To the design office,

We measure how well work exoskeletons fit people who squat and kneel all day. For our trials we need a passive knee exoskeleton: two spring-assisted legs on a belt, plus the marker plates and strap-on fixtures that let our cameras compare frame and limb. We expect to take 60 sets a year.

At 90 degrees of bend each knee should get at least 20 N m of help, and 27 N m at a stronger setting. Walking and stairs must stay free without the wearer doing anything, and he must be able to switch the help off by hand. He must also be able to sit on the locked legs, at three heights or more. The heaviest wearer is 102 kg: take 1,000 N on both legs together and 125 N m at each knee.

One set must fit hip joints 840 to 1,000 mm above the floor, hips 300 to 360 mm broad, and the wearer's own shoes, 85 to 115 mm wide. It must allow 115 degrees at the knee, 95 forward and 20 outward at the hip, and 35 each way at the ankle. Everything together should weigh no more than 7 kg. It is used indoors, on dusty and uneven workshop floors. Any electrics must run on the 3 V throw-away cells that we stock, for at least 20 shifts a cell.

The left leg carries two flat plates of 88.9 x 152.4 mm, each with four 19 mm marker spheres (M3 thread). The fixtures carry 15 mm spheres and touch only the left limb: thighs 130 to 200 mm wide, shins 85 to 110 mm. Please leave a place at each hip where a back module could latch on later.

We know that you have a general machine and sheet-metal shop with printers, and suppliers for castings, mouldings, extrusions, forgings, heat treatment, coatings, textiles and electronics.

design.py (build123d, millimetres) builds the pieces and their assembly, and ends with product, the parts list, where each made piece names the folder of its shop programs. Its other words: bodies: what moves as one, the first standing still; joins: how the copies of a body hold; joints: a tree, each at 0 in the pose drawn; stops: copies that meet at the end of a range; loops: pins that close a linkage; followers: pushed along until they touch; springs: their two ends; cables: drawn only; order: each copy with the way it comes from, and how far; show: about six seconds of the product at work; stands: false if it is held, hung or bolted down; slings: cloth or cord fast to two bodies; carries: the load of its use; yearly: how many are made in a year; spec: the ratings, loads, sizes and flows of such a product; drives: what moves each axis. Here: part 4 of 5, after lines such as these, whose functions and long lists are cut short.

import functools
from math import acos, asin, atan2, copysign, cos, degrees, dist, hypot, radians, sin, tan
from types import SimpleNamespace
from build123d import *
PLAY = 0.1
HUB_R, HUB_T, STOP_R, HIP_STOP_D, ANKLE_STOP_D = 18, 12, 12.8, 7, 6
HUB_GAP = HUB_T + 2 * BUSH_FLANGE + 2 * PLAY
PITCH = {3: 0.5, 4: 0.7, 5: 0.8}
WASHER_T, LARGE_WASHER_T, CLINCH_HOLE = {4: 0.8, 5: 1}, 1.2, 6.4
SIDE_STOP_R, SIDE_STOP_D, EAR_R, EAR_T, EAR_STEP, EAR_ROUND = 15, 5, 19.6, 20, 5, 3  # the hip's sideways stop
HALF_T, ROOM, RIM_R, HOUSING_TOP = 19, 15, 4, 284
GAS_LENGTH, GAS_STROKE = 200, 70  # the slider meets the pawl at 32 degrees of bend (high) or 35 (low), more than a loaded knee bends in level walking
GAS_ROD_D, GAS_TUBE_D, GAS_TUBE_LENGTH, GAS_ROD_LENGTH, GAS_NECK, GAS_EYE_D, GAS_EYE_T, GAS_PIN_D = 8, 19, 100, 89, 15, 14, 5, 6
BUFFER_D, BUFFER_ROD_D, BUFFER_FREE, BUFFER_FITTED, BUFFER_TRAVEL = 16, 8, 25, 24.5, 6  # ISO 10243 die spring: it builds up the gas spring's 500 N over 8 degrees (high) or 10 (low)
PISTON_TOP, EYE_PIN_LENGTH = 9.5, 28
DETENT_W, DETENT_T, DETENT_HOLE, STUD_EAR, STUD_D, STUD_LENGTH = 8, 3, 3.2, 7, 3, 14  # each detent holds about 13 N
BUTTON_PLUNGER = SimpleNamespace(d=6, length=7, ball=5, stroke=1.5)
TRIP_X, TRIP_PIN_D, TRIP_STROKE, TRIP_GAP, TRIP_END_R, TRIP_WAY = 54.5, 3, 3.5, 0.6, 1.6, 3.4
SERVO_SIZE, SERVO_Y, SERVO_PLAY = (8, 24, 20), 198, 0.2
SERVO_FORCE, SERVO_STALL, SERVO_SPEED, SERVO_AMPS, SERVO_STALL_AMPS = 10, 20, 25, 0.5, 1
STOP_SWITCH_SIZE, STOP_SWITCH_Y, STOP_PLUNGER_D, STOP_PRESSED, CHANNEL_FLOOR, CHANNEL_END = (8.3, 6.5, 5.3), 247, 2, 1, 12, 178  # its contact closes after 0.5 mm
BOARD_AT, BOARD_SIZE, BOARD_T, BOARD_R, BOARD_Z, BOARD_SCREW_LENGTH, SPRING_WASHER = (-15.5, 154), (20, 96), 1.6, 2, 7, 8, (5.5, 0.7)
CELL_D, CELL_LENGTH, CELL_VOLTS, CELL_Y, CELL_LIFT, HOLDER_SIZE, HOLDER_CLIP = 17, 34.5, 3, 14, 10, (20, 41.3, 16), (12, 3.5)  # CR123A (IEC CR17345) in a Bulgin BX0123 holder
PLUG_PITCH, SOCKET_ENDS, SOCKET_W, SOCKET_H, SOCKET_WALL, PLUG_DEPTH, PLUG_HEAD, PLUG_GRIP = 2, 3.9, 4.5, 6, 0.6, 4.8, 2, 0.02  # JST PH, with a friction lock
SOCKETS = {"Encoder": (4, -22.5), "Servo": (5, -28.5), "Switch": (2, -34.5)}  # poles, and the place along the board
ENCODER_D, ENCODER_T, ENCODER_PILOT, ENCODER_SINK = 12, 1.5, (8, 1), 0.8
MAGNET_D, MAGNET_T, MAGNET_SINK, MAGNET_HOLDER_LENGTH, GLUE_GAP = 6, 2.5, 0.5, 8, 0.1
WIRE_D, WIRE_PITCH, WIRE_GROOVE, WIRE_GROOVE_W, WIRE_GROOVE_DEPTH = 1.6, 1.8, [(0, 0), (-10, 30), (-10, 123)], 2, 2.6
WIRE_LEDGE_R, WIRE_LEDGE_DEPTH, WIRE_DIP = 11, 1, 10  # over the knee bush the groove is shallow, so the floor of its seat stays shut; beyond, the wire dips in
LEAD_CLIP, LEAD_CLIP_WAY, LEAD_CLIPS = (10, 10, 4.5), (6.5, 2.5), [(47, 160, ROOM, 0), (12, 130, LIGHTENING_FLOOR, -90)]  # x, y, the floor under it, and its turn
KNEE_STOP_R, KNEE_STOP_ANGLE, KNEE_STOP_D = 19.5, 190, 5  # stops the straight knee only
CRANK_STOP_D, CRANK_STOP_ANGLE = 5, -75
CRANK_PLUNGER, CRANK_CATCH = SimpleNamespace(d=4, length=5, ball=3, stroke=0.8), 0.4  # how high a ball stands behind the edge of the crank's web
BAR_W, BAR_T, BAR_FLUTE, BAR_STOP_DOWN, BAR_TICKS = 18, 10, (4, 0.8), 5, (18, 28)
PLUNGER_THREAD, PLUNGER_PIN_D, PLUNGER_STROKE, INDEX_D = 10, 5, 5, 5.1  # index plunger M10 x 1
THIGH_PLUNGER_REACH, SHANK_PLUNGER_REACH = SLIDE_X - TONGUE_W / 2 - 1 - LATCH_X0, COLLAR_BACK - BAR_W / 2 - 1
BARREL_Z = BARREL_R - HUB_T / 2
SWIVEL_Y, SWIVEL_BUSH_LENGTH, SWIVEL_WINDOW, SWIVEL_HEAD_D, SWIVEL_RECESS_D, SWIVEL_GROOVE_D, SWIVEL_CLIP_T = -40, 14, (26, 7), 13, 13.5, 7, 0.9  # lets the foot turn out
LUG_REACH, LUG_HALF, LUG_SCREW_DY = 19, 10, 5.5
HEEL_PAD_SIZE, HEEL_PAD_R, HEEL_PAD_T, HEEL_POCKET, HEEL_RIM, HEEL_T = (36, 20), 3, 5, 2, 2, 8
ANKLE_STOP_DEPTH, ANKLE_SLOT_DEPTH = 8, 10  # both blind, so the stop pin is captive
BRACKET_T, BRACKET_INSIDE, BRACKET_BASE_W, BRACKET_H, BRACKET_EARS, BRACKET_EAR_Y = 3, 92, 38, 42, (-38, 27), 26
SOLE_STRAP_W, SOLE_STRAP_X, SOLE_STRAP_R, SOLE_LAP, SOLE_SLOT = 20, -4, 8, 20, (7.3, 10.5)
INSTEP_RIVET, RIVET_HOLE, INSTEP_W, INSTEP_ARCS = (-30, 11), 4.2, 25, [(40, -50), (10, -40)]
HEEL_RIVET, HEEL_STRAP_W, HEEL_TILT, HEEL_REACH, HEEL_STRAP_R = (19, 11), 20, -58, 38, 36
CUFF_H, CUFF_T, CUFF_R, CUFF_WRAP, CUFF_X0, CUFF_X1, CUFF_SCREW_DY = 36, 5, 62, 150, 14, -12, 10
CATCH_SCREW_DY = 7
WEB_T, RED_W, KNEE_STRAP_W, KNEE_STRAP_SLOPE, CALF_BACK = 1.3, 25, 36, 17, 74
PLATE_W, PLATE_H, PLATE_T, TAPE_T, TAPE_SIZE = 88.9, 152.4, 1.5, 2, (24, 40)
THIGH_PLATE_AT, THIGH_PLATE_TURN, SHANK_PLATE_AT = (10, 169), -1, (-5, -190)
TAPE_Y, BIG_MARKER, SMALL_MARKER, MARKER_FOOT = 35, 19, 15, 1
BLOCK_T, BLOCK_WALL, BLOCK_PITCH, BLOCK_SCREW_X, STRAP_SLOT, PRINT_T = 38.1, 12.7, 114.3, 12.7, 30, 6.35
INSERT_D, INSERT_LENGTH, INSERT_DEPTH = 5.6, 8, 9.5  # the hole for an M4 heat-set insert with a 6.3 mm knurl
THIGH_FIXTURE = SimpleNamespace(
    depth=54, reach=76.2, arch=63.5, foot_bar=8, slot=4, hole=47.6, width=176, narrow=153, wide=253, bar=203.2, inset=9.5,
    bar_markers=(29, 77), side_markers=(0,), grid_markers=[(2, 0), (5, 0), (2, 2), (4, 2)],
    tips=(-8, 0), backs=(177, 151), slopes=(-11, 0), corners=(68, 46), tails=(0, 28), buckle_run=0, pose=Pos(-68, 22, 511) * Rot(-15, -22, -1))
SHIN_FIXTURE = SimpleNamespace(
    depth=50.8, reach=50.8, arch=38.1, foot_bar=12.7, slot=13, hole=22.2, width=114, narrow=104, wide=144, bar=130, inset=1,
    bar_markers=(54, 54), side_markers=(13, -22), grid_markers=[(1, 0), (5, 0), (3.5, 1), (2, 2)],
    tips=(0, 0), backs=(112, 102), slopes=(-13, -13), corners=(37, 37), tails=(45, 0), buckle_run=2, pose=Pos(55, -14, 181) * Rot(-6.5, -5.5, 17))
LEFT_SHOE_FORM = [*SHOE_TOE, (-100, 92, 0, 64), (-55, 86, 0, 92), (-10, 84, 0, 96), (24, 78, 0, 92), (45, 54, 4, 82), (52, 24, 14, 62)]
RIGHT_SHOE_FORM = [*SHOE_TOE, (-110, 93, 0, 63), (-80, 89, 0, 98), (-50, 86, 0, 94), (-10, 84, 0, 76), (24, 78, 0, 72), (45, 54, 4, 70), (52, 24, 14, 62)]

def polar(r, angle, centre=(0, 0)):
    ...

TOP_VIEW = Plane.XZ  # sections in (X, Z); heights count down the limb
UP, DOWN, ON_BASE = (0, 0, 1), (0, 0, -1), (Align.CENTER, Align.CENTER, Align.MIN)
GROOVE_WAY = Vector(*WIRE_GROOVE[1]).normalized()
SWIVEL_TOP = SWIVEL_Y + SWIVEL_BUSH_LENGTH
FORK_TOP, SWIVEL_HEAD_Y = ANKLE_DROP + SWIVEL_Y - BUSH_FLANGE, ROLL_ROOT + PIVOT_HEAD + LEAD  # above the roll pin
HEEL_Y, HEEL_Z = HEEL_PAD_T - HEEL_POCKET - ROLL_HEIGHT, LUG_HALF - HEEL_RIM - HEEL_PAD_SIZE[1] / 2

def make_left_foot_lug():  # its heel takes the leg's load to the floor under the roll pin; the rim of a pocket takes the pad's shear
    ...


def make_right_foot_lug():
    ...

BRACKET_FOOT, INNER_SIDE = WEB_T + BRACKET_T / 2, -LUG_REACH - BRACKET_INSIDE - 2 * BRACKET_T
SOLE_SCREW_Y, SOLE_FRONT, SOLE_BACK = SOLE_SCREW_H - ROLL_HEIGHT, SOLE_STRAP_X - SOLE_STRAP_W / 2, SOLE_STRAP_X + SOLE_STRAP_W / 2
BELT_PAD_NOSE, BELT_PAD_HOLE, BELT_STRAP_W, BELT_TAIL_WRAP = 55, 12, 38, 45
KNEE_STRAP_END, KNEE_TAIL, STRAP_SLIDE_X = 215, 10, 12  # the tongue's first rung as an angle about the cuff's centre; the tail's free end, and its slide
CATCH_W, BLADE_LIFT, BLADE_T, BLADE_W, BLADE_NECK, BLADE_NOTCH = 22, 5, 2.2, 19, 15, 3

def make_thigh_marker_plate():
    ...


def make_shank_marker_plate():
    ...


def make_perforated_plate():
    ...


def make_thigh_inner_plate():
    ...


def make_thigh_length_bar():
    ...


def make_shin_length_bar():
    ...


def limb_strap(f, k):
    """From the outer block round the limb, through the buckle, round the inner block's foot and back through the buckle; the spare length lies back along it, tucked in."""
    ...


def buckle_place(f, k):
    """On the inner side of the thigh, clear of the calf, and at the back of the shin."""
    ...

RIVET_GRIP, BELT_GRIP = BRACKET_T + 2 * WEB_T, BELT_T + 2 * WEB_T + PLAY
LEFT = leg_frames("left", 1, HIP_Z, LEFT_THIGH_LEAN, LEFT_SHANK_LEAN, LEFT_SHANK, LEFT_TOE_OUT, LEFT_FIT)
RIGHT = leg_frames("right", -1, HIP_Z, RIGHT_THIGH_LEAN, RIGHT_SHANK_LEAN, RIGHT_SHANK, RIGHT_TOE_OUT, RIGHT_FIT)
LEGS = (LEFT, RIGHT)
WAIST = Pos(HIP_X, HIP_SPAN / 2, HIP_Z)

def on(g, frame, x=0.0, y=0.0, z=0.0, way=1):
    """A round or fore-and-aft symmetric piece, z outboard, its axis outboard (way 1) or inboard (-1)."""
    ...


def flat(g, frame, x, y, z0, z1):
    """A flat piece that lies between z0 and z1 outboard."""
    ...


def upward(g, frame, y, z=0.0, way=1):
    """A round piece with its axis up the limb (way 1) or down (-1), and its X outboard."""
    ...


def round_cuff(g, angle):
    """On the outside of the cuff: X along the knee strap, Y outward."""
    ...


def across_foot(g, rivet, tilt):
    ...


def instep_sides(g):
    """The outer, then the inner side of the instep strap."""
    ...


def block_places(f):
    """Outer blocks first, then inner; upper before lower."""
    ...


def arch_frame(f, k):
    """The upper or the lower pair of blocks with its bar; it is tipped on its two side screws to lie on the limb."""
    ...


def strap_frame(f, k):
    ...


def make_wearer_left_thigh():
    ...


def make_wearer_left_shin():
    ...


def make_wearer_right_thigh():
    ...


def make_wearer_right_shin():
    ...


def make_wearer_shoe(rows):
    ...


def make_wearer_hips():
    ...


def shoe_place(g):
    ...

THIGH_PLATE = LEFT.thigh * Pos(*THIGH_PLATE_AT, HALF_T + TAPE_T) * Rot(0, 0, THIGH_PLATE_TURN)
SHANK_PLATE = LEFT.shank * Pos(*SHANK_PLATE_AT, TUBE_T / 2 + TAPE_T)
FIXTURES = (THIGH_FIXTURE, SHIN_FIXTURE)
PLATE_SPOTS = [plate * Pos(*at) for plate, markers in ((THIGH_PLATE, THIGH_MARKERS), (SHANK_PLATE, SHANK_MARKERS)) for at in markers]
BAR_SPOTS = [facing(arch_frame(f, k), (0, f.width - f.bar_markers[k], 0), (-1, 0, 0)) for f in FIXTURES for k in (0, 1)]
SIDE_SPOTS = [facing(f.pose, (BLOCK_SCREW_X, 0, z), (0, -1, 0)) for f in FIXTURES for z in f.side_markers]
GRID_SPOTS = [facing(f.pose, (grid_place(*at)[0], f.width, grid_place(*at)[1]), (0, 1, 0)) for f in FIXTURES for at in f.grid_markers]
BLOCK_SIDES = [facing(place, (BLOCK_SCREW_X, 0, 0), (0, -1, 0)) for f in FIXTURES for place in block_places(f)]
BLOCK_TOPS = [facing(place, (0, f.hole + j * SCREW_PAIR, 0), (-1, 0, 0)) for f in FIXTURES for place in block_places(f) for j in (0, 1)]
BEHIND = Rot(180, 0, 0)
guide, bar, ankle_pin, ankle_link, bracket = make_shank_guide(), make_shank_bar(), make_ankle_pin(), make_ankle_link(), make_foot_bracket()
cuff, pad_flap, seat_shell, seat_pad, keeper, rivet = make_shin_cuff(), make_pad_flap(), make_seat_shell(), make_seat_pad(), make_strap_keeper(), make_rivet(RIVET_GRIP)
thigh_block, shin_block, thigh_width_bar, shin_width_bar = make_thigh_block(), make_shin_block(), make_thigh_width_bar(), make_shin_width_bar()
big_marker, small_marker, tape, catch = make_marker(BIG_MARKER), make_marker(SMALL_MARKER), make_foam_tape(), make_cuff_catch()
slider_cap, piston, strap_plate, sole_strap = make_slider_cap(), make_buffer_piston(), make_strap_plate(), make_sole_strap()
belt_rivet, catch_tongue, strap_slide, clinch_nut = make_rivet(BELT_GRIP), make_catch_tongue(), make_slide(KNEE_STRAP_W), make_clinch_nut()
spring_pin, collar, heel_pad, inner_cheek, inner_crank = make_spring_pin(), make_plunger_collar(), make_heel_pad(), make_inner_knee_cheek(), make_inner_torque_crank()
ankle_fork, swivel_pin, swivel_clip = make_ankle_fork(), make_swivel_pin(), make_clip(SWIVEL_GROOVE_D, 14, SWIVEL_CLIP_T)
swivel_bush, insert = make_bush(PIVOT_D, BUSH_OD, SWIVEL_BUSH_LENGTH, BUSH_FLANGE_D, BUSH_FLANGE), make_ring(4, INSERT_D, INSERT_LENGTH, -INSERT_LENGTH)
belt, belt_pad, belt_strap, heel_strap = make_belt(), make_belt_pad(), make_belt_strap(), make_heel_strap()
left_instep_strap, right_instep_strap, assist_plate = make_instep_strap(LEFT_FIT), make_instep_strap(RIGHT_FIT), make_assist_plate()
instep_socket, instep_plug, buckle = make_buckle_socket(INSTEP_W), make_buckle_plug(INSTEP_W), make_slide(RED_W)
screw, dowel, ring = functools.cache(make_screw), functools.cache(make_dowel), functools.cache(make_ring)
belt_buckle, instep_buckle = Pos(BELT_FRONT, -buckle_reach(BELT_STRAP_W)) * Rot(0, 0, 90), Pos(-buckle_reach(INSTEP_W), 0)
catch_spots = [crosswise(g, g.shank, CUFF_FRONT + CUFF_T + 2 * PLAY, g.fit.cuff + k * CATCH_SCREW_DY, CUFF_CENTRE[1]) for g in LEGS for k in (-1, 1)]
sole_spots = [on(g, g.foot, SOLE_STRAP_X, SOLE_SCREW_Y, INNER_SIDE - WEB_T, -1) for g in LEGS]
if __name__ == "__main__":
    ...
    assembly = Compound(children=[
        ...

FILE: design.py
        *[round_cuff(g, KNEE_STRAP_END) * catch_tongue for g in LEGS],  # Catch tongue
        *[round_cuff(g, 270) * Pos(CUFF_X1 - STRAP_SLIDE_X, 0) * strap_slide for g in LEGS],  # Strap slide
        *[spot * ring(4.3, 9, WASHER_T[4]) for spot in catch_spots],  # Catch washer
        *[spot * Pos(0, 0, WASHER_T[4]) * screw("button", 4, 10) for spot in catch_spots],  # Catch screw
        *[on(g, g.bar) * bar for g in LEGS],  # Shank bar
        *[on(g, g.bar, 0, STOP_R, ANKLE_STOP_DEPTH - BAR_T / 2 - 0.5, -1) * dowel(ANKLE_STOP_D, 18) for g in LEGS],  # Ankle stop
        *[on(g, g.bar, z=BAR_T / 2, way=-1) * ankle_pin for g in LEGS],  # Ankle pin
        *[on(g, g.bar, z=-BAR_T / 2 - HUB_GAP, way=-1) * ring(5.3, 15, LARGE_WASHER_T) for g in LEGS],  # Ankle washer
        *[on(g, g.bar, z=-BAR_T / 2 - HUB_GAP - LARGE_WASHER_T, way=-1) * screw("button", 5, 10) for g in LEGS],  # Ankle screw
        *[on(g, g.ankle) * ankle_link for g in LEGS],  # Ankle link
        *[upward(g, g.ankle, SWIVEL_Y, BARREL_Z, -1) * swivel_bush for g in LEGS],  # Swivel bush
        *[g.fork * ankle_fork for g in LEGS],  # Ankle fork
        *[upward(g, g.fork, SWIVEL_HEAD_Y) * swivel_pin for g in LEGS],  # Swivel pin
        *[upward(g, g.ankle, SWIVEL_TOP + 2 * PLAY, BARREL_Z) * swivel_clip for g in LEGS],  # Swivel clip
        LEFT.foot * make_left_foot_lug(),  # Left foot lug-1
        RIGHT.foot * make_right_foot_lug(),  # Right foot lug-1
        *[on(g, g.foot, y=HEEL_Y + HEEL_POCKET) * TOP_VIEW.location * heel_pad for g in LEGS],  # Heel pad
        *[flat(g, g.foot, 0, 0, -LUG_REACH, -LUG_REACH - BRACKET_T) * bracket for g in LEGS],  # Foot bracket
        *[flat(g, g.foot, 0, 0, INNER_SIDE, INNER_SIDE + BRACKET_T) * strap_plate for g in LEGS],  # Strap plate
        *[on(g, g.foot, SOLE_STRAP_X) * sole_strap for g in LEGS],  # Sole strap
        *[on(g, g.foot, SOLE_STRAP_X, SOLE_SCREW_Y, INNER_SIDE + BRACKET_T) * clinch_nut for g in LEGS],  # Sole nut
        *[spot * ring(5.3, 15, LARGE_WASHER_T) for spot in sole_spots],  # Sole washer
        *[spot * Pos(0, 0, LARGE_WASHER_T) * screw("button", 5, 8) for spot in sole_spots],  # Sole screw
        *[on(g, g.foot, 0, k * LUG_SCREW_DY, -LUG_REACH - BRACKET_T, -1) * screw("button", 4, 12) for g in LEGS for k in (1, -1)],  # Foot screw
        *[side * left_instep_strap for side in instep_sides(LEFT)],  # Left instep strap
        *[side * right_instep_strap for side in instep_sides(RIGHT)],  # Right instep strap
        *[instep_sides(g)[0] * Pos(0, g.fit.instep_rise) * instep_buckle * instep_socket for g in LEGS],  # Instep buckle
        *[instep_sides(g)[1] * Pos(0, g.fit.instep_rise) * instep_buckle * instep_plug for g in LEGS],  # Instep buckle plug
        *[across_foot(g, HEEL_RIVET, HEEL_TILT) * heel_strap for g in LEGS],  # Heel strap
        *[on(g, g.foot, *at, z, way) * rivet for g in LEGS for z, way in ((2 * WEB_T - LUG_REACH, 1), (INNER_SIDE - 2 * WEB_T, -1)) for at in (INSTEP_RIVET, HEEL_RIVET)],  # Strap rivet
        THIGH_PLATE * make_thigh_marker_plate(),  # Thigh marker plate-1
        SHANK_PLATE * make_shank_marker_plate(),  # Shank marker plate-1
        *[plate * Pos(x, k * TAPE_Y, -TAPE_T) * tape for plate, x in ((THIGH_PLATE, -12), (THIGH_PLATE, 12), (SHANK_PLATE, -SHANK_PLATE_AT[0])) for k in (1, -1)],  # Foam tape
        *[spot * Pos(0, 0, PLATE_T) * big_marker for spot in PLATE_SPOTS],  # Plate marker
        *[spot * BEHIND * screw("button", 3, 8) for spot in PLATE_SPOTS],  # Plate marker screw
        *[place * thigh_block for place in block_places(THIGH_FIXTURE)],  # Thigh block
        *[place * shin_block for place in block_places(SHIN_FIXTURE)],  # Shin block
        *[arch_frame(THIGH_FIXTURE, k) * Pos(0, THIGH_FIXTURE.width, 0) * thigh_width_bar for k in (0, 1)],  # Thigh width bar
        *[arch_frame(SHIN_FIXTURE, k) * Pos(0, SHIN_FIXTURE.width, 0) * shin_width_bar for k in (0, 1)],  # Shin width bar
        THIGH_FIXTURE.pose * Pos(BLOCK_SCREW_X, 0, 0) * make_thigh_length_bar(),  # Thigh length bar-1
        SHIN_FIXTURE.pose * Pos(BLOCK_SCREW_X, 0, 0) * make_shin_length_bar(),  # Shin length bar-1
        THIGH_FIXTURE.pose * Pos(0, THIGH_FIXTURE.width, 0) * make_thigh_inner_plate(),  # Thigh inner plate-1
        SHIN_FIXTURE.pose * Pos(0, SHIN_FIXTURE.width, 0) * make_perforated_plate(),  # Perforated plate-1
        *[spot * insert for spot in BLOCK_SIDES],  # Side insert
        *[spot * insert for spot in BLOCK_TOPS],  # Top insert
        *[spot * Pos(0, 0, PRINT_T) * screw("button", 4, 12) for spot in BLOCK_SIDES],  # Side screw
        *[spot * Pos(0, 0, PRINT_T) * ring(4.3, 9, WASHER_T[4]) for spot in BLOCK_TOPS],  # Width washer
        *[spot * Pos(0, 0, PRINT_T + WASHER_T[4]) * screw("cap", 4, 16) for spot in BLOCK_TOPS],  # Width screw
        *[spot * Pos(0, 0, PRINT_T) * small_marker for spot in BAR_SPOTS + SIDE_SPOTS + GRID_SPOTS],  # Fixture marker
        *[spot * BEHIND * screw("sunk", 3, 12) for spot in BAR_SPOTS],  # Bar marker screw
        *[spot * BEHIND * screw("button", 3, 12) for spot in SIDE_SPOTS + GRID_SPOTS],  # Fixture marker screw
        strap_frame(THIGH_FIXTURE, 0) * limb_strap(THIGH_FIXTURE, 0),  # Upper thigh strap-1
        strap_frame(THIGH_FIXTURE, 1) * limb_strap(THIGH_FIXTURE, 1),  # Lower thigh strap-1
        strap_frame(SHIN_FIXTURE, 0) * limb_strap(SHIN_FIXTURE, 0),  # Upper shin strap-1
        strap_frame(SHIN_FIXTURE, 1) * limb_strap(SHIN_FIXTURE, 1),  # Lower shin strap-1
        *[buckle_place(f, k) * buckle for f in FIXTURES for k in (0, 1)],  # Strap buckle
        WAIST * make_wearer_hips(),  # Wearer hips-1
        LEFT.thigh * make_wearer_left_thigh(),  # Wearer left thigh-1
        LEFT.shank * make_wearer_left_shin(),  # Wearer left shin-1
        RIGHT.thigh * make_wearer_right_thigh(),  # Wearer right thigh-1
        RIGHT.shank * make_wearer_right_shin(),  # Wearer right shin-1
        shoe_place(LEFT) * make_wearer_shoe(LEFT_SHOE_FORM),  # Wearer left shoe-1
        shoe_place(RIGHT) * make_wearer_shoe(RIGHT_SHOE_FORM),  # Wearer right shoe-1
    ])


# ================================================================ the product
# Every screw in metal goes in with medium thread locker. Dowels are m6; those that are shut in at both ends sit in H7 holes, with retaining compound.
PER_LEG = {"Bridge nut": 2, "Bridge washer": 2, "Bridge screw": 2, "Belt rivet": 2, "Belt screw": 2, "Pivot bush": 4, "Cross pin": 2, "Cross pin clip": 2,
           "Cross bush": 4, "Slide stop": 2, "Housing dowel": 2, "Housing screw": 4, "Latch screw": 2, "Seat screw": 3, "Cap screw": 2, "Return spring": 2, "Button stud": 2,
           "Button screw": 4, "Detent case": 2, "Detent ball": 2, "Crank detent case": 2, "Crank detent ball": 2, "Spring pin clip": 2, "Knee dowel": 2, "Cuff screw": 2, "Foot screw": 2,
           "instep strap": 2, "Strap rivet": 4, "Knee bush": 2, "Catch washer": 2, "Catch screw": 2, "Board screw": 3, "Lid screw": 2, "Lead clip": 2, "Cell contact": 2}
HANDED = ("thigh frame", "thigh cover", "shank tube", "knee strap", "knee pad", "foot lug", "instep strap")
BRIDGE = "Belt bridge-1"
AT_REST = {f"{g.name} {name}": 0 for g in LEGS for name in ("hip width", "hip", "hip side", "thigh length", "shank length", "ankle", "foot turn", "ankle roll")}  # the axes that no knee spring acts on


def of(g, *pieces):
    """One leg's copies: of a name all, of (name, k, ...) the k-th. Both legs share the bridge."""
    found = []
    for piece in pieces:
        name, *ks = (piece,) if isinstance(piece, str) else piece
        count = PER_LEG.get(name, 1)
        found += [name] if name == BRIDGE else [f"{g.name.title()} {name}-{k + 1}" if name in HANDED else f"{name}-{LEGS.index(g) * count + k + 1}" for k in ks or range(count)]
    return found


def run(name, first, last=None):
    return [f"{name}-{k}" for k in range(first, (last or first) + 1)]


def spot(frame, x=0.0, y=0.0, z=0.0):
    return [round(v, 4) for v in (frame * Pos(x, y, z)).position]


def way(frame, x=0.0, y=0.0, z=0.0):
    return [round(v, 6) for v in (frame * Pos(x, y, z)).position - frame.position]


def put(copies, direction, travel):
    return {"put": copies, "from": direction, "travel": travel}


def group(name, first, *steps):
    return {"group": name, "steps": [{"put": first}, *steps]}


def made(name, material, finish, folder=None, **more):
    return {name: {"folder": folder or name.lower().replace(" ", "_"), "material": material, "finish": finish, **more}}


def bought(name, what, **more):
    return {name: {"bought": what, **more}}


def thread(d, start, end, male=False, pitch=None):
    return {"male": male, "d": d, "pitch": pitch or PITCH[d], "from": list(start), "to": list(end)}


AL, AL_STRONG, AL_SHEET, STEEL, STAINLESS, ACETAL = "aluminium 6061-T6", "aluminium 7075-T6", "aluminium 5052-H32", "alloy steel 42CrMo4", "stainless steel 303", "acetal (POM)"
BLACK, BRIGHT, BLACK_STEEL, RED = "#19191b anodised", "#b4b0a4 anodised", "blackened steel", "#c8202c anodised"
LIGHT_BLUE, DARK_BLUE, BLACK_CLOTH, RED_CLOTH, DENIM = "#1558c0 plastic", "#14237e plastic", "#1c1c1e fabric", "#d8202c fabric", "#22303f fabric"
PIECES = {}

for entry in [
    made("Belt", AL, BLACK), made("Belt bridge", AL, BLACK), made("Belt pad", "foam", BLACK_CLOTH), made("Belt plate", AL, BLACK), made("Hip plate", AL, BLACK),
    made("Latch tab", "stainless steel 304", "stainless steel"), made("Stop sleeve", STAINLESS, "stainless steel"), made("Hip pin", STEEL, BLACK_STEEL),
    made("Hip yoke", AL_STRONG, BLACK), made("Cross pin", STEEL, "nickel"), made("Hip slide", AL_STRONG, "#45453f anodised"),
    *[made(f"{side} thigh {half}", AL, BLACK) for side in ("Left", "Right") for half in ("frame", "cover")],
    made("Latch block", AL, BRIGHT), made("Seat shell", AL_STRONG, BLACK), made("Seat pad", "foam", BLACK_CLOTH),
    made("Slider", ACETAL, "#e8e6de plastic"), made("Slider cap", STEEL, BLACK_STEEL), made("Buffer piston", STEEL, BLACK_STEEL), made("Knee axle", STEEL, BLACK_STEEL),
    made("Pawl", STEEL, BLACK_STEEL), made("Lock bolt", STEEL, BLACK_STEEL), made("Return spring", "spring steel", "steel"),
    made("Control board", "FR4", "green plastic"), made("Battery lid", AL_SHEET, BLACK), made("Magnet holder", AL, "aluminium"),
    made("Assist button", AL, RED), made("Lock button", AL, BLACK), made("Detent plate", STEEL, BLACK_STEEL), made("Assist plate", STEEL, BLACK_STEEL),
    made("Knee cheek", STEEL, "nickel"), made("Knee block", AL, "aluminium"), made("Torque lever", STEEL, BLACK_STEEL), made("Torque crank", STEEL, BLACK_STEEL),
    made("Torque link", STEEL, BLACK_STEEL), made("Left shank tube", AL, BLACK), made("Right shank tube", AL, BLACK), made("Shank guide", "PA12", "#1c1c1e plastic"),
    made("Shin cuff", AL_STRONG, BLACK), made("Pad flap", "foam", BLACK_CLOTH), made("Shank bar", AL_STRONG, BRIGHT), made("Ankle pin", STEEL, "nickel"),
    *[entry for side in ("Left", "Right") for entry in (made(f"{side} knee pad", "foam", BLACK_CLOTH), made(f"{side} foot lug", AL_STRONG, BLACK))],
    made("Ankle link", AL, BLACK), made("Foot bracket", AL_STRONG, BLACK), made("Strap plate", AL_SHEET, BLACK),
    made("Inner knee cheek", STEEL, "nickel"), made("Inner torque crank", STEEL, BLACK_STEEL), made("Ankle fork", AL, BLACK), made("Swivel pin", STEEL, BLACK_STEEL),
    made("Spring pin", STEEL, BLACK_STEEL), made("Plunger collar", AL, BLACK), made("Heel pad", "rubber", "black rubber"),
    made("Thigh marker plate", AL_SHEET, BRIGHT), made("Shank marker plate", AL_SHEET, BRIGHT),
    *[made(f"{limb} {part}", "PLA", colour) for limb in ("Thigh", "Shin") for part, colour in (("block", LIGHT_BLUE), ("width bar", LIGHT_BLUE), ("length bar", DARK_BLUE))],
    made("Perforated plate", "PLA", DARK_BLUE), made("Thigh inner plate", "PLA", DARK_BLUE),
    *[bought(name, what, finish=BLACK_STEEL) for name, what in [
        ("Belt screw", "ISO7380 M5x30"), ("Tab screw", "ISO7380 M3x6"), ("Housing screw", "ISO4762 M4x25"), ("Grease plug", "ISO4026 M4x4"), ("Latch screw", "ISO4762 M4x35"),
        ("Seat screw", "ISO7380 M5x35"), ("Button screw", "ISO7380 M3x10"), ("Cuff screw", "ISO7380 M5x20"), ("Foot screw", "ISO7380 M4x12"), ("Side screw", "ISO7380 M4x12"),
        ("Short seat screw", "ISO7380 M5x16"), ("Bridge screw", "ISO7380 M5x12"), ("Bridge washer", "ISO7089 M5"), ("Ankle screw", "ISO7380 M5x10"), ("Sole screw", "ISO7380 M5x8"),
        ("Cap screw", "ISO4762 M3x12"), ("Lid screw", "ISO7380 M3x6")]],
    bought("Wave washer", "wave washer 5.3 x 10 x 0.1, 15 N at 0.5 mm", material="spring steel", finish=BLACK_STEEL, grams=0.1),
    *[bought(name, "large washer ISO 7093, 5.3 x 15 x 1.2", material="steel", finish=finish, grams=1.5) for name, finish in (("Ankle washer", "zinc steel"), ("Sole washer", BLACK_STEEL))],
    bought("Buffer spring", f"die spring ISO 10243, heavy load, {BUFFER_D} x {BUFFER_FREE}, free length {BUFFER_FREE}, 76 N/mm", material="spring steel", finish="red paint", grams=15),
    bought("Lever pin", "slotted roll pin ISO 8752, 2 x 8", material="steel", finish=BLACK_STEEL, grams=0.1),
    bought("Crank stop", f"heavy coiled roll pin ISO 8748, {CRANK_STOP_D} x 18", material="steel", finish="steel", grams=1.8),
    *[bought(f"{name} {part}", f"press-fit ball plunger {size.d} x {size.length}, no collar, spring loaded, {force} N", material="stainless steel 420", finish="stainless steel")
      for name, size, force in (("Detent", BUTTON_PLUNGER, "6 to 12"), ("Crank detent", CRANK_PLUNGER, "3 to 6")) for part in ("case", "ball")],
    *[bought(name, f"heat-set insert M4 x {INSERT_LENGTH}, knurl 6.3, for a {INSERT_D} hole", material="brass C360", finish="brass", threads=[thread(4, (0, 0, 0), (0, 0, -INSERT_LENGTH))])
      for name in ("Side insert", "Top insert")],
    *[bought(name, f"hardened dowel pin ISO 8734, {d} x {length}", material="bearing steel 100Cr6", finish="steel")
      for name, d, length in (("Knee stop", KNEE_STOP_D, 32), ("Ankle stop", ANKLE_STOP_D, 18), ("Button stud", STUD_D, STUD_LENGTH), ("Side stop", SIDE_STOP_D, 32))],
    *[bought(name, what) for name, what in [
        ("Swivel clip", "DIN6799 7"), ("Spring pin clip", "DIN6799 5"), ("Stop screw", "ISO7380 M4x25"), ("Pivot washer", "ISO7089 M4"), ("Pivot screw", "ISO7380 M4x10"), ("Cross pin clip", "DIN6799 5"),
        ("Slide stop", "ISO2338 4x18"), ("Housing dowel", "ISO2338 4x12"), ("Long pin", "ISO2338 6x32"), ("Knee dowel", "ISO2338 6x18"),
        ("Cheek screw", "ISO7380 M3x12"), ("Belt rivet", f"RIVET 4x{BELT_GRIP:g}"), ("Strap rivet", f"RIVET 4x{RIVET_GRIP:g}"),
        ("Catch screw", "ISO7380 M4x10"), ("Catch washer", "ISO7089 M4"), ("Bridge nut", "CLINCH M5"), ("Sole nut", "CLINCH M5"), ("Eye pin", f"ISO2338 {GAS_PIN_D}x{EYE_PIN_LENGTH}"),
        ("Plate marker screw", "ISO7380 M3x8"), ("Bar marker screw", "ISO10642 M3x12"), ("Fixture marker screw", "ISO7380 M3x12"), ("Width screw", "ISO4762 M4x16"), ("Width washer", "ISO7089 M4")]],
    *[bought(name, f"turned self-lubricating bronze flanged bush {size}", material="phosphor bronze", finish="bronze", grams=grams)
      for name, size, grams in (("Pivot bush", "10 x 12 x 6", 2.9), ("Cross bush", "6 x 8 x 6", 1.6), ("Swivel bush", "10 x 12 x 15", 5.7), ("Knee bush", "14 x 16 x 7", 4.5))],
    *[bought(f"Gas spring {part}", f"gas spring 8/19, stroke {GAS_STROKE}, {GAS_LENGTH} between eyes, 500 to 900 N, with an inner end spring of 30 N/mm over the last 15 mm", material="steel", finish=finish, grams=grams)
      for part, finish, grams in (("tube", "black paint", 124), ("rod", "chrome", 43))],
    *[bought(f"Servo {part}", f"micro linear servo {CELL_VOLTS} V {SERVO_AMPS} A, {SERVO_FORCE} N, {SERVO_SPEED} mm/s, stroke 4, self-locking, with potentiometer and leads",
             material=material, finish=finish, grams=grams) for part, material, finish, grams in (("case", "PBT-GF30", "#1c1c1e plastic", 7), ("rod", STAINLESS, "stainless steel", 2))],
    *[bought(f"Stop switch {part}", "sealed micro switch 8.3 x 6.5 x 5.3, 12 V 0.1 A, normally open, gold contacts, spring loaded, 1.2 N, stroke 2, with 2-core lead", material="PBT-GF30", finish="#1c1c1e plastic")
      for part in ("case", "plunger")],
    bought("Cell", f"lithium battery CR123A, {CELL_VOLTS} V 1.5 Ah, primary cell with PTC protection", material="steel", finish="#b4b4b4 plastic", grams=17),
    *[bought(f"Cell {part}", "Bulgin BX0123 holder with solder pins and spring contacts", material=material, finish=finish, **more)
      for part, material, finish, more in (("holder", "PA6", "#1c1c1e plastic", {}), ("contact", "spring steel", "nickel", {"flexible": True}))],
    *[bought(f"{name} {part}", f"JST PH {what}, {poles} poles, 2 A, keyed", material="PA6", finish="#e8e6de plastic") for name, (poles, _) in SOCKETS.items() for part, what in (("socket", "header"), ("plug", "plug"))],
    bought("Knee encoder", f"magnetic angle encoder {ENCODER_D} x 2.5, TMR sine and cosine, 1 to 5.5 V, 1 mA, potted, with 4-core lead", material="PBT-GF30", finish="#1c1c1e plastic", grams=0.5),
    bought("Knee magnet", f"diametral magnet {MAGNET_D} x {MAGNET_T}, NdFeB N35", material="steel", finish="nickel", grams=0.5),
    bought("Board screw", f"socket cap screw M3x{BOARD_SCREW_LENGTH} with captive spring washer", material="steel", finish="zinc steel",
           threads=[thread(3, (0, 0, 0), (0, 0, SPRING_WASHER[1] - BOARD_SCREW_LENGTH), True)]),
    bought("Lead clip", "self-adhesive cable clip 10 x 10", material="PA6", finish="#1c1c1e plastic"),
    *[bought(f"{link} plunger {part}", f"index plunger M10x1, 5 mm pin, {kind} thread, spring loaded", material="steel", finish=BLACK_STEEL, grams=grams,
             **({"threads": [thread(PLUNGER_THREAD, (0, 0, 0), (0, 0, -reach), True, 1)]} if part == "body" else {}))
      for link, kind, reach in (("Thigh", "long", THIGH_PLUNGER_REACH), ("Shank", "short", SHANK_PLUNGER_REACH)) for part, grams in (("body", 3 + 0.45 * reach), ("pin", 8))],
    *[bought(name, f"reflective marker {d} mm, M3", material="plastic", finish="#b4b4b4 plastic", grams=grams, threads=[thread(3, (0, 0, 0), (0, 0, 8))])
      for name, d, grams in (("Plate marker", BIG_MARKER, 3), ("Fixture marker", SMALL_MARKER, 1.6))],
    bought("Foam tape", "double-sided foam tape 2 mm", material="foam", finish="#303030 plastic"),
    bought("Belt strap", f"webbing {BELT_STRAP_W} mm", material="fabric", finish=BLACK_CLOTH),
    *[bought(f"{side} instep strap", f"webbing {INSTEP_W} mm, cut for the {side.lower()} instep", material="fabric", finish=BLACK_CLOTH) for side in ("Left", "Right")],
    bought("Heel strap", f"webbing {HEEL_STRAP_W} mm", material="fabric", finish=BLACK_CLOTH),
    *[bought(name + part, f"side-release buckle {width} mm, adjustable at both ends", material=ACETAL, finish="#1c1c1e plastic")
      for name, width in (("Belt buckle", BELT_STRAP_W), ("Instep buckle", INSTEP_W)) for part in ("", " plug")],
    bought("Sole strap", f"TPU-coated webbing {SOLE_STRAP_W} mm, punched", material="fabric", finish=BLACK_CLOTH),
    bought("Strap keeper", "webbing 36 mm", material="fabric", finish=BLACK_CLOTH),
    *[bought(f"{side} knee strap", f"webbing {KNEE_STRAP_W} mm, cut for the {side.lower()} calf", material="fabric", finish=BLACK_CLOTH) for side in ("Left", "Right")],
    *[bought(f"{level} {limb} strap", f"webbing 25 mm, cut for the {level.lower()} {limb}", material="fabric", finish=RED_CLOTH) for level in ("Upper", "Lower") for limb in ("thigh", "shin")],
    *[bought(name, "screw-on lever catch with two M4 steel inserts and a ladder-lock tongue", material=ACETAL, finish="#2a2a2c plastic", **more)
      for name, more in (("Cuff catch", {"threads": [thread(4, (0, k * CATCH_SCREW_DY, 0), (PLAY - BLADE_LIFT, k * CATCH_SCREW_DY, 0)) for k in (-1, 1)]}), ("Catch tongue", {}))],
    bought("Strap slide", f"three-bar slide for {KNEE_STRAP_W} mm webbing", material=ACETAL, finish="#1c1c1e plastic"),
    bought("Strap buckle", f"three-bar slide for {RED_W} mm webbing", material=ACETAL, finish="#1c1c1e plastic"),
    *[bought(f"Wearer {part}", f"wearer's {part}", material="foam", finish=BLACK_CLOTH if "shoe" in part else DENIM, prop=True)
      for part in ("hips", "left thigh", "left shin", "left shoe", "right thigh", "right shin", "right shoe")],
]:
    PIECES.update(entry)

BODIES, JOINS, JOINTS, STOPS, LOOPS, FOLLOWERS, DRIVES, CABLES, SPRINGS, ORDER = {"left foot": [], "belt": [BRIDGE]}, [], [], [], [], [], [], [], [], []


def into_plug(name, beside=0.0):
    return (BOARD_AT[0], BOARD_AT[1] + SOCKETS[name][1] + beside, BOARD_Z - BOARD_T - SOCKET_H - PLUG_HEAD), UP


def along_cover(name, lane, beside=0.0):
    """A lead's way through both clips, under the gas spring and the hip slide, and round the board's front edge into its plug."""
    (x, y, z), _ = into_plug(name, beside)
    r = (BOARD_SIZE[0] / 2 + 3) / 2
    clipped = [((*polar(lane, turn, (cx, cy)), floor - LEAD_CLIP[2] / 2), (*polar(1, turn - 90), 0)) for cx, cy, floor, turn in LEAD_CLIPS]
    return [*clipped, ((x - r, y, BOARD_Z + r), (-1, 0, 0)), ((x - 2 * r, y, BOARD_Z), DOWN), ((x - 2 * r, y, z), DOWN), ((x - r, y, z - r), (1, 0, 0)), into_plug(name, beside)]


KNEEWARD, HIPWARD, SERVO_END, IN_CHANNEL, IN_GROOVE = (0, -1, 0), (0, 1, 0), SERVO_Y - SERVO_SIZE[1] / 2, CHANNEL_FLOOR - WIRE_D / 2 - PLAY, WIRE_GROOVE_DEPTH - HALF_T - WIRE_D / 2 - PLAY
AT_ENCODER, (GROOVE_X, GROOVE_Y) = ENCODER_SINK - HALF_T - ENCODER_T / 2, WIRE_GROOVE[1]
OUT_OF_ENCODER = [(ENCODER_D / 2, AT_ENCODER), (WIRE_LEDGE_R - WIRE_GROOVE_W / 2, AT_ENCODER), (WIRE_LEDGE_R + WIRE_DIP, IN_GROOVE), (hypot(GROOVE_X, GROOVE_Y) - 2, IN_GROOVE)]
LEADS = [  # of the servo's motor, its potentiometer, the stop switch and the encoder; all stay on the thigh, and cross no joint
    *[[((TRIP_X - beside, SERVO_END, SERVO_SIZE[2] / 2 - WIRE_PITCH), KNEEWARD), *along_cover("Servo", -WIRE_PITCH / 2 - beside, beside)] for beside in (WIRE_PITCH / 2, -WIRE_PITCH / 2)],
    [((TRIP_X, STOP_SWITCH_Y - STOP_SWITCH_SIZE[1] / 2, IN_CHANNEL), KNEEWARD), ((TRIP_X, SERVO_END - 3, IN_CHANNEL), KNEEWARD), *along_cover("Switch", WIRE_PITCH)],
    [*[(GROOVE_WAY * far + Vector(0, 0, z), GROOVE_WAY) for far, z in OUT_OF_ENCODER],
     *[((GROOVE_X, y, IN_GROOVE), HIPWARD) for y in (GROOVE_Y + 2, WIRE_GROOVE[2][1])], into_plug("Encoder")]]
